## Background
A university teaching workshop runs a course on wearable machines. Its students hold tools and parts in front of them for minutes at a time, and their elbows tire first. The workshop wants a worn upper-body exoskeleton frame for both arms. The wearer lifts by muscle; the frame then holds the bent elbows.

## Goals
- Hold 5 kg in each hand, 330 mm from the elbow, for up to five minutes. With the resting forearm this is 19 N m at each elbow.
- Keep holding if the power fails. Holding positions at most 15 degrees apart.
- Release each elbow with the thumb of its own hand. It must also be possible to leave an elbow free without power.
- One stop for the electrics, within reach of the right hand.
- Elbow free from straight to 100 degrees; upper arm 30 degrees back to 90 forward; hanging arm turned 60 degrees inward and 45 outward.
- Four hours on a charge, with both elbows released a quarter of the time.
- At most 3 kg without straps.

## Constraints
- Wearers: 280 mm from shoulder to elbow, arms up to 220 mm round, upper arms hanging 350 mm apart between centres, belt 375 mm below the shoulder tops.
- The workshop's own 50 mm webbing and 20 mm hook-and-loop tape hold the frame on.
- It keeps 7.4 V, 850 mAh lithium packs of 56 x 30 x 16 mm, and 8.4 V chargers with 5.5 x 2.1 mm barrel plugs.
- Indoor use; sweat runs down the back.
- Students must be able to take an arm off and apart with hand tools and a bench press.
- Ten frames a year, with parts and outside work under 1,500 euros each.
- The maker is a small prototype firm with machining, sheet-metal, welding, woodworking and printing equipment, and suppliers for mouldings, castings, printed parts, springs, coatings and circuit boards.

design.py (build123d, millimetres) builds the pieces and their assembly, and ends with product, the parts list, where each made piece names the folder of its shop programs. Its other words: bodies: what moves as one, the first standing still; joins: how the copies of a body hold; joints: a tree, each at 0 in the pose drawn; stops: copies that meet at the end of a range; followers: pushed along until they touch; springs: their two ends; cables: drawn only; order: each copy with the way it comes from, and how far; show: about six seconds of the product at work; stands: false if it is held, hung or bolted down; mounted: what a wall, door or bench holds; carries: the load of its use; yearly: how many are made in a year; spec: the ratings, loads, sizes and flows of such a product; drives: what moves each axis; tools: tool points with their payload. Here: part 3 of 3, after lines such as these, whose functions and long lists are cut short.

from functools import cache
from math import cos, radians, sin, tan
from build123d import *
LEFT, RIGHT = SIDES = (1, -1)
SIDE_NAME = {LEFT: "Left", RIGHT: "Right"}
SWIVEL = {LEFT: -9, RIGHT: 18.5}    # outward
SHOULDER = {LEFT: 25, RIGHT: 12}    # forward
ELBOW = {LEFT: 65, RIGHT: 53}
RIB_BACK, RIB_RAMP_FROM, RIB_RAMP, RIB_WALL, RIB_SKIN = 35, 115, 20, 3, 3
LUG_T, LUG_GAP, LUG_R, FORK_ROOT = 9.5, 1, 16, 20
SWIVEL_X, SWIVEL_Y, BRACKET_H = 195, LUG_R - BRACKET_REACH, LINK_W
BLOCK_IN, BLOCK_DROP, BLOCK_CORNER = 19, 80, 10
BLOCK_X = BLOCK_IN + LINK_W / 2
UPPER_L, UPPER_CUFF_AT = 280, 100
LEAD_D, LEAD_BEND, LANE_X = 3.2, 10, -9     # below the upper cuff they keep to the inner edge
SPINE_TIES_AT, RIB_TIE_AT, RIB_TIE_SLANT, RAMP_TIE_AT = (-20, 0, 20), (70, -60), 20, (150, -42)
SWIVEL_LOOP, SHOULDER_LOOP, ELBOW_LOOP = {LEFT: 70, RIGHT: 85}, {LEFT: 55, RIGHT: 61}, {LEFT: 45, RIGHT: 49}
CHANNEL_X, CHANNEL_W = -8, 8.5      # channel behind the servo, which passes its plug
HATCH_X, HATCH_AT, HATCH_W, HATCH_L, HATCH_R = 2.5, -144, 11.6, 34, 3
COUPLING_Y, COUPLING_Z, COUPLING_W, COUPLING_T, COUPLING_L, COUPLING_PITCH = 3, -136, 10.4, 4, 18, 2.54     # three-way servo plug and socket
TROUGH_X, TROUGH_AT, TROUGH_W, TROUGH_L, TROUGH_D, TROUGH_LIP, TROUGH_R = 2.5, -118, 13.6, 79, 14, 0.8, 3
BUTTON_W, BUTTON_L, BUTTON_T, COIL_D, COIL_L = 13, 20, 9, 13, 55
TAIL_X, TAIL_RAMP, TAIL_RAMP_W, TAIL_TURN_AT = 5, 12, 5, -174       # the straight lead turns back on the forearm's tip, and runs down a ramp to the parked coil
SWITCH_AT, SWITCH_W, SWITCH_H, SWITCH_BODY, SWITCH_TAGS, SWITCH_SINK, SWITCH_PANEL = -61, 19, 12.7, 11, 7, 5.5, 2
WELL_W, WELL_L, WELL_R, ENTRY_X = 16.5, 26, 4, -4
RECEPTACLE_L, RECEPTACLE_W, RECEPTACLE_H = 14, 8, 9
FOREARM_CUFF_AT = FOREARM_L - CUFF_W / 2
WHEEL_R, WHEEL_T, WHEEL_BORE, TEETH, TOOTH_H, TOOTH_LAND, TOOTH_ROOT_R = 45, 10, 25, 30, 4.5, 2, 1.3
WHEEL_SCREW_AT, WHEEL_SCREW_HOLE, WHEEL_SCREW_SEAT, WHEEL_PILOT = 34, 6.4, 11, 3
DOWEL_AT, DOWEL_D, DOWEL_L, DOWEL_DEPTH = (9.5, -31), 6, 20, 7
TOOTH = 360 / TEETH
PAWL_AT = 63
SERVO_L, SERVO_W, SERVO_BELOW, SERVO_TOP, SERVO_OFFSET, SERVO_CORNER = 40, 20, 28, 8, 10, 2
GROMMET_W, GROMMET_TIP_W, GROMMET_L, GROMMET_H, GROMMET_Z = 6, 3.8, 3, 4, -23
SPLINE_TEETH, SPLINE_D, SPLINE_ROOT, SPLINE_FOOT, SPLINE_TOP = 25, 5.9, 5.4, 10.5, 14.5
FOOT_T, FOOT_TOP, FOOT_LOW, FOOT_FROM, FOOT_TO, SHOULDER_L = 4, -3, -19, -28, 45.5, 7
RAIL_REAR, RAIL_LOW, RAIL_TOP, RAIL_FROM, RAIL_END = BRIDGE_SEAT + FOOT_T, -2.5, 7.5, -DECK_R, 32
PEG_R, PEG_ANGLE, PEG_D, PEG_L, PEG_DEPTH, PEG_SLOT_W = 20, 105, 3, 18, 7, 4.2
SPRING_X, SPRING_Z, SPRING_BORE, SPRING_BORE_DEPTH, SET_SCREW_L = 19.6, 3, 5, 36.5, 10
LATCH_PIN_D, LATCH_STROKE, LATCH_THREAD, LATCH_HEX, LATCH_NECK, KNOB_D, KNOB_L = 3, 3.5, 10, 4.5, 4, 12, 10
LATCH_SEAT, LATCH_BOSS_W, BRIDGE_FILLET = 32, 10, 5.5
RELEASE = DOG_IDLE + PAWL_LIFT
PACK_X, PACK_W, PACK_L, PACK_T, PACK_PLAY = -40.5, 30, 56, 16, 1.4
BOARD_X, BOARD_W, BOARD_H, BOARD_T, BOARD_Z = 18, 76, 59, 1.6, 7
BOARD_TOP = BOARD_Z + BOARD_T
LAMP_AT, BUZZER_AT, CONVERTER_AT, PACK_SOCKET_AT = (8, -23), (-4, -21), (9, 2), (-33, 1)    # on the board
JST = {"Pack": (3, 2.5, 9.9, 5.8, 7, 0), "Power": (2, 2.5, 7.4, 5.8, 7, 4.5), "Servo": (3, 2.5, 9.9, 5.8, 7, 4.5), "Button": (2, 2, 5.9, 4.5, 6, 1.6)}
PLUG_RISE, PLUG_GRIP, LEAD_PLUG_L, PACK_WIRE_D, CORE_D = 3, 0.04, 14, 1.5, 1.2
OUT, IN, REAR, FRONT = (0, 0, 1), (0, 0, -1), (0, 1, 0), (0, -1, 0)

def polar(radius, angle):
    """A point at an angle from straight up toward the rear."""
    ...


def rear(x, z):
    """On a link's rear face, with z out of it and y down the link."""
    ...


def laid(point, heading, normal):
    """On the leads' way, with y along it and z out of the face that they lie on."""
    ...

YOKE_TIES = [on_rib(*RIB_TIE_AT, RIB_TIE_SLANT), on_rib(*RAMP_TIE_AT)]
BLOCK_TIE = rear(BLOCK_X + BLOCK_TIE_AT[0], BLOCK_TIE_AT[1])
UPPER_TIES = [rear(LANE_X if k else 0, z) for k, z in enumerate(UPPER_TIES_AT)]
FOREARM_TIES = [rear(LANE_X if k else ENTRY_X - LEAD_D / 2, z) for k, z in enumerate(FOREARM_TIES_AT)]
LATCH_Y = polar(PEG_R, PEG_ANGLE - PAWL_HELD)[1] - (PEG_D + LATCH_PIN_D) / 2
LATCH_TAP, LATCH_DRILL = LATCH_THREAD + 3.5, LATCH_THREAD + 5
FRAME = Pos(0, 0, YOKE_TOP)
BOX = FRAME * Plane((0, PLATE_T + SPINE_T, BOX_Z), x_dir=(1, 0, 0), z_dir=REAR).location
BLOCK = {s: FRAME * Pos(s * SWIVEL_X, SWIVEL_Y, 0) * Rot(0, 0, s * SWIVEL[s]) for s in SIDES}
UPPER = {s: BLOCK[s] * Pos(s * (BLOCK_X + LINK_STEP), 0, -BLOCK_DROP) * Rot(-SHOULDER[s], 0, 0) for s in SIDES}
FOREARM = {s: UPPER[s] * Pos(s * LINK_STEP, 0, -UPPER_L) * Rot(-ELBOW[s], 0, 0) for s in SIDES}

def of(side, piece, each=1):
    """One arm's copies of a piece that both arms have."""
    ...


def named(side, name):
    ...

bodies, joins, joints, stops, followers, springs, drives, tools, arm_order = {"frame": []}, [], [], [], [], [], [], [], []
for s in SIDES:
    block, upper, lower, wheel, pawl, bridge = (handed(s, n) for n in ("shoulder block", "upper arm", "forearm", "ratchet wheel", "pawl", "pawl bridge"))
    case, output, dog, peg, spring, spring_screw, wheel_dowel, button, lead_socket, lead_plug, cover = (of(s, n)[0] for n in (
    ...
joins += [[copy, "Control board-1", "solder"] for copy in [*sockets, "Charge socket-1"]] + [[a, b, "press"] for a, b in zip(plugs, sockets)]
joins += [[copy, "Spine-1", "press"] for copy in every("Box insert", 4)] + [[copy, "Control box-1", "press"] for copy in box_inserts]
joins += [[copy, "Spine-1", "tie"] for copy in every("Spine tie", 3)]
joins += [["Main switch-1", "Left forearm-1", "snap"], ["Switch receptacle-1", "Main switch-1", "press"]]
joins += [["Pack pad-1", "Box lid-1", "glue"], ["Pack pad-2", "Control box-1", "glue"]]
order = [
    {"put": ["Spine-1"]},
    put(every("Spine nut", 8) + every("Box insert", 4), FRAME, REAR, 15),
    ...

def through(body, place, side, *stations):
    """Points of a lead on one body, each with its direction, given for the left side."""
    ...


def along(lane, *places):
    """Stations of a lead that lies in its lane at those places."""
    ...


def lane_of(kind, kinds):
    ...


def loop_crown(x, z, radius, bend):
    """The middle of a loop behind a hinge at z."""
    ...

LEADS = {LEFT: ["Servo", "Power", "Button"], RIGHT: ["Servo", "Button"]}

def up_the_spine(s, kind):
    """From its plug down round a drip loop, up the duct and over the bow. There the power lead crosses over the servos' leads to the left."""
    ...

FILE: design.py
def lead(s, kind):
    """From its plug up the spine, along the yoke's rib and down the back of the arm, with a loop behind each hinge."""
    block, upper, lower = (named(s, name) for name in ("block", "upper arm", "forearm"))
    lane = lane_of(kind, LEADS[s])
    over_ramp = laid((RIB_RAMP_FROM, RIB_BACK + 0.3, RAMP_TIE_AT[1] - 3), (1, -0.18, 0.2), (0.18, 1, 0))
    behind_swivel = laid((SWIVEL_X + 9, SWIVEL_Y + SWIVEL_LOOP[s], -22), (1, -0.4, 0.4), REAR)
    behind_block = laid((BLOCK_X, LUG_R + 14, -15), (0.6, -2.6, -1), (0.3, 1, 0))
    points = up_the_spine(s, kind)
    points += through("frame", FRAME, s, *along(lane, YOKE_TIES[0], over_ramp, YOKE_TIES[1], behind_swivel))
    points += through(block, BLOCK[s], s, *along(lane, behind_block, BLOCK_TIE, loop_crown(BLOCK_X + 7, -BLOCK_DROP, SHOULDER_LOOP[s], SHOULDER[s])))
    points += through(upper, UPPER[s], s, *along(lane, UPPER_TIES[0]))
    if kind == "Servo":
        return points + through(upper, UPPER[s], s, *along(0, rear(HATCH_X, -UPPER_CUFF_AT - 4)), ((HATCH_X, COUPLING_Y, COUPLING_Z), IN))
    lane = lane_of(kind, LEADS[s][1:])
    points += through(upper, UPPER[s], s, *along(lane, *UPPER_TIES[1:], loop_crown(LANE_X + 2, -UPPER_L, ELBOW_LOOP[s], ELBOW[s])))
    points += through(lower, FOREARM[s], s, *along(lane, FOREARM_TIES[0]))
    if kind == "Power":
        return points + through(lower, FOREARM[s], s, ((ENTRY_X, 7, SWITCH_AT + WELL_L / 2 + 1), (0.1, -1, -0.2)),
                                ((-2, LUG_R - SWITCH_SINK - SWITCH_BODY - RECEPTACLE_H / 2 - 1, SWITCH_AT + RECEPTACLE_L / 2), (0.1, -0.5, -0.85)))
    lying, middle = LUG_R + LEAD_D / 2, TAIL_X + 3 - LEAD_BEND
    return points + through(lower, FOREARM[s], s, *along(-LEAD_D / 2, rear(LANE_X, SWITCH_AT - WELL_L / 2)), *along(0, *FOREARM_TIES[1:]),
                            ((middle - LEAD_BEND, lying, TAIL_TURN_AT), IN), ((middle, lying, TAIL_TURN_AT - LEAD_BEND), (1, 0, 0)),
                            ((middle + LEAD_BEND, lying + 1, TAIL_TURN_AT), OUT), ((TAIL_X, LUG_R - 3, TROUGH_AT - (BUTTON_L + COIL_L) / 2), (0, -0.4, 1)))


def servo_core(s, core):
    """The servo's own lead, from its plug to the grommet. What is over of its length lies coiled beside the coupling"""
    x, servo_z, behind = CHANNEL_X + (core - 1) * CORE_D, PAWL_AT - UPPER_L, SERVO_W / 2 + 1.8
    grommet = servo_z + SERVO_OFFSET - SERVO_L / 2 - GROMMET_L
    return through(named(s, "upper arm"), UPPER[s], s, ((HATCH_X + (core - 1) * COUPLING_PITCH, COUPLING_Y, COUPLING_Z - COUPLING_L / 2 - LEAD_PLUG_L), IN),
                   ((x + 1.5 + (core - 1) * 0.4, behind - 1, servo_z + FOOT_TO), (-0.45, 0.2, -0.85)), ((x, behind, servo_z + 33), IN), ((x, behind, grommet), IN),
                   ((x, behind / 2, grommet - behind / 2), FRONT), ((x, 0, grommet), OUT))


def pack_wire(core):
    """From the pack's plug over to the pack's side."""
    x, y = BOARD_X + PACK_SOCKET_AT[0], PACK_SOCKET_AT[1] + (core - 1) * JST["Pack"][1]
    z, radius = BOARD_TOP + JST["Pack"][4] + PLUG_RISE, (x - PACK_X - PACK_W / 2) / 2
    bow = [polar(1, angle) for angle in range(90, -91, -45)]
    return through("frame", BOX, 1, *[((x + radius * (u - 1), y, z + radius * v), (-v, 0, u)) for u, v in bow])

# Electrics
#   Pack rail: 7.4 V (8.4 V full) from the two-cell pack, whose own board protects and balances it; 2.3 A with both servos stalled.
#     Pack > J1 > 3 A fuse > J2 > main switch > converter, on 22 AWG. The main switch is the stop, and the right hand finds it under the left forearm.
#     It cuts both servos, and the springs put the pawls in, unless the wearer has latched them out. Each gives 0.17 N m seated and 0.22 lifted;
#     at least 0.13 is left after the bush's friction, and a dead servo turns at 0.1 or less.
#   Charging: an 8.4 V 0.8 A lithium charger plugs into J8 under the box, and feeds the pack through a 1 A fuse and a diode. The lid stays on.
#   5 V rail: TPS5430 step-down converter, 3 A, for the ATtiny84 and the servos (1.4 A each when stalled).
#   Right and left servo, each with its own driver and potentiometer: J3 and J4, pulses from PA6 and PA5, three cores of 24 AWG to a coupling
#     in the upper arm. PA0 and PA1 read a shunt in each servo's return. If a loaded pawl holds its servo over 0.8 A for 0.3 s, the servo goes back
#     to rest, the buzzer sounds, and it waits for a new press; so it neither burns out nor throws the pawl when the load dips.
#   Right and left release button, each under the thumb of its own hand: J5 and J6, read at PB0 and PB1, two cores of 26 AWG. The pawl is lifted
#     while it is held, for 10 s at most. To leave the elbow free the wearer sets the pawl's latch, and the servo goes back to rest.
#     Without power, a finger on the pawl's tab lifts it on to its latch.
#   A servo that holds its pawl up takes 1.9 W from the pack, and all else 0.2 W. With both up for a quarter of the time, the 6.3 Wh last 5.4 h.
#   PA2 reads the pack's voltage and PA3 its thermistor: the buzzer (PB2) and the lamp (PA7) warn from 7 V down, well before the pack cuts out, and from 50 C.
#   The ATtiny84 is programmed at J7; its firmware is no part of this design.
cables = [{"d": LEAD_D, "finish": "light grey rubber", "through": lead(s, kind)} for s in SIDES for kind in LEADS[s]]
cables += [{"d": CORE_D, "finish": f"{colour} rubber", "through": servo_core(s, core)} for s in SIDES for core, colour in enumerate(("orange", "red", "brown"))]
cables += [{"d": PACK_WIRE_D, "finish": f"{colour} rubber", "through": pack_wire(core)} for core, colour in enumerate(("black", "yellow", "red"))]


def made(name, material, finish, **more):
    return {name: {"folder": name.lower().replace(" ", "_"), "material": material, "finish": finish, **more}}


def thread(male, d, pitch, start, end):
    return {"male": male, "d": d, "pitch": pitch, "from": start, "to": end}


SERVO_NAME = "standard servo 40 x 20, metal gears, 25T spline, 5 V 1.4 A, 0.9 N m, 0.17 s for 60 degrees, back-driven by 0.1 N m at most"
LATCH_NAME = "spring-loaded indexing plunger with rest position, M6, pin 3, stroke 3.5"
ALUMINIUM, HARD_ALUMINIUM, NYLON = "aluminium 6061-T6", "aluminium 7075-T6", ("PA12", "white plastic")
pieces = {
    **made("Yoke", *NYLON), **made("Spine", *NYLON), **made("Waist plate", *NYLON), **made("Upper cuff", *NYLON), **made("Cuff", *NYLON),
    **made("Control box", *NYLON), **made("Box lid", *NYLON), **made("Hatch cover", *NYLON),
    **made("Swivel pin", ALUMINIUM, "aluminium"), **made("Shoulder pin", ALUMINIUM, "aluminium"), **made("Elbow pin", ALUMINIUM, "aluminium"),
    **made("Servo dog", "brass C360", "brass"), **made("Pawl spring", "spring steel", "steel"),
    **made("Pack pad", "foam", "black foam"), **made("Control board", "FR4", "green plastic"),
    "Flanged bush": {"bought": "flanged plastic plain bearing 16 x 18 x 9, flange 24 x 1 (iglidur GFM-1618-09)", "finish": "grey plastic", "grams": 1},
    "Short bush": {"bought": "flanged plastic plain bearing 16 x 18 x 6, flange 24 x 1 (iglidur GFM-1618-06)", "finish": "grey plastic", "grams": 0.8},
    "Pawl bush": {"bought": "self-lubricating plastic plain bearing 16 x 18 x 8 (iglidur GSM-1618-08)", "finish": "grey plastic", "grams": 0.6},
    "Latch body": {"bought": LATCH_NAME, "finish": "blackened steel", "grams": 4, "threads": [thread(True, 6, 1, [0, 0, 0], [0, 0, -LATCH_THREAD])]},
    "Latch pin": {"bought": LATCH_NAME, "finish": "blackened steel", "grams": 2},
    "Pin shim": {"bought": "shim washer DIN 988 16 x 22 x 0.5", "finish": "steel", "grams": 0.7},
    "Circlip": {"bought": "external circlip DIN 471 16 x 1", "finish": "blackened steel", "material": "spring steel", "grams": 0.7, "flexible": True},
    "Servo case": {"bought": SERVO_NAME, "finish": "black plastic", "grams": 51},
    "Servo output": {"bought": SERVO_NAME, "finish": "brass", "grams": 4, "threads": [thread(False, 3, 0.5, [0, 0, SPLINE_TOP], [0, 0, SPLINE_TOP - 6.5])]},
    "Release button": {"bought": "momentary thumb push button with finger loop on a coiled lead, 55 closed and 220 drawn out, 24 V 1 A", "finish": "light grey plastic",
                       "material": "TPE", "grams": 11},
    "Battery pack": {"bought": "lithium polymer battery pack 2S 7.4 V 850 mAh, with protection and balancing circuit and thermistor", "finish": "blue plastic", "grams": 50},
    "Main switch": {"bought": "SWITCH rocker"},
    "Switch receptacle": {"bought": "receptacle plug for two 4.8 mm tags", "finish": "white plastic", "grams": 1.5},
    "Charge socket": {"bought": "DC barrel socket 5.5 x 2.1 for a circuit board, 24 V 5 A (PJ-102AH)", "finish": "black plastic", "grams": 1.5},
    "Lead socket": {"bought": "servo connector socket, 3 ways, 2.54 mm, keyed", "finish": "black plastic", "grams": 0.8},
    "Lead plug": {"bought": "servo connector plug, 3 ways, 2.54 mm, keyed", "finish": "black plastic", "grams": 0.4},
    **{name: {"bought": "nylon cable tie 2.5 x 100", "finish": "white plastic", "material": "PA6", "grams": 0.1, "flexible": True}
       for name in ("Spine tie", "Shoulder tie", "Cable tie", "Button tie")},
    # Metric screws go in with medium thread-locker, except those in lock nuts and those of the box's lid.
    **{name: {"bought": size, "finish": "brass" if "insert" in name else "zinc steel"} for name, size in {
        "Spine screw": "ISO10642 M5x30", "Spine nut": "ISO7040 M5", "Cuff insert": "INSERT M4x8", "Cuff screw": "ISO4762 M4x16",
        "Upper cuff insert": "INSERT M4x8", "Upper cuff screw": "ISO4762 M4x30",
        "Wheel dowel": f"ISO2338 {DOWEL_D}x{DOWEL_L}", "Wheel washer": "ISO7089 M6", "Wheel screw": "ISO4762 M6x30",
        "Servo screw": "TAPPING 2.9x13", "Bridge insert": "INSERT M4x8", "Bridge screw": "ISO10642 M4x12", "Pawl peg": f"ISO2338 {PEG_D}x{PEG_L}",
        "Spring screw": f"ISO4026 M6x{SET_SCREW_L}", "Dog washer": "ISO7089 M3", "Dog screw": "ISO7380 M3x12", "Cover screw": "TAPPING 2.9x9.5",
        "Box insert": "INSERT M3x6", "Box screw": "ISO10642 M3x8", "Board insert": "INSERT M3x4", "Board screw": "ISO7380 M3x6",
        "Lid insert": "INSERT M3x6", "Lid screw": "ISO7380 M3x8"}.items()},
}
for s, side_name in SIDE_NAME.items():
    wheel_thread = thread(False, 6, 1, [0, -WHEEL_SCREW_AT, 0], [0, -WHEEL_SCREW_AT, WHEEL_T])
    spring_thread = thread(False, 6, 1, [s * SPRING_X, RAIL_END, SPRING_Z], [s * SPRING_X, RAIL_END - SET_SCREW_L - 2, SPRING_Z])
    latch_thread = thread(False, 6, 1, [s * LATCH_SEAT, LATCH_Y, SPRING_Z], [s * (LATCH_SEAT - LATCH_TAP), LATCH_Y, SPRING_Z])
    pieces.update({**made(f"{side_name} shoulder block", *NYLON), **made(f"{side_name} upper arm", *NYLON), **made(f"{side_name} forearm", *NYLON),
                   **made(f"{side_name} ratchet wheel", HARD_ALUMINIUM, "#c8600c anodised aluminium", threads=[wheel_thread]),
                   **made(f"{side_name} pawl", HARD_ALUMINIUM, "#b548b8 anodised aluminium"),
                   **made(f"{side_name} pawl bridge", HARD_ALUMINIUM, "#202020 anodised aluminium", threads=[spring_thread, latch_thread])})
for kind, series in (("Pack", "XH"), ("Power", "XH"), ("Servo", "XH"), ("Button", "PH")):
    for part_name in ("socket", "plug"):
        pieces[f"{kind} {part_name}"] = {"bought": f"JST {series} {part_name}, {JST[kind][0]} ways, keyed", "finish": "white plastic", "grams": 0.4}


def both(**moves):
    return {named(s, joint): value(s) if callable(value) else value for s in SIDES for joint, value in moves.items()}


ELBOW_RATING = 19       # N m: 5 kg at the grip, and the wearer's resting forearm
product = {
    "name": "Two-arm exoskeleton frame with ratchet elbows",
    "yearly": 10,
    "pieces": pieces, "bodies": bodies, "joins": joins, "joints": joints, "stops": stops, "followers": followers, "springs": springs,
    "drives": drives, "tools": tools, "cables": cables, "order": order,
    "show": [
        {"move": both(servo=RELEASE, elbow=2), "seconds": 0.4},
        {"move": both(shoulder=30, elbow=2 - 3 * TOOTH), "seconds": 1.2},
        {"move": both(servo=0, elbow=-3 * TOOTH), "seconds": 0.4},
        {"move": both(shoulder=-10, elbow=3 * TOOTH), "seconds": 1.8},
        {"move": both(shoulder=35, swivel=lambda s: 45 - SWIVEL[s]), "seconds": 1.3},
        {"move": both(shoulder=0, swivel=0), "seconds": 1.3},
    ],
    # It is worn, not bolted down: the wearer's straps through the slots of yoke, waist plate and cuffs hold it, and are not drawn
    "stands": False, "mounted": ["Yoke-1", "Waist plate-1"],
    # The rated load is 106 N on the forearm's cuff, 190 N on the upper one, 440 N on a tooth and 750 N on the outer elbow lug. Within 1 mm of their
    # cut-outs the links then work at 13 to 17 of their 48 MPa, and at 20 in the lugs' bores or with the arm forward.
    # Falling back a whole tooth in the straps, it is caught with 50 N m: 44 MPa at the elbow's bores, which is their limit, and 15 across the lug.
    # The swivel's lugs begin to yield from about 35 N m on the shoulder's stop; the buttresses bear 45 N m at 29 MPa or less.
    "carries": [{"on": of(s, "Cuff"), "newtons": round(1000 * ELBOW_RATING / FOREARM_CUFF_AT)} for s in SIDES],
    "spec": {"grams": 2200, "volts": 7.4, "run_hours": 4, "loads": [{"joint": named(s, "elbow"), "newton_metres": ELBOW_RATING} for s in SIDES]},
}
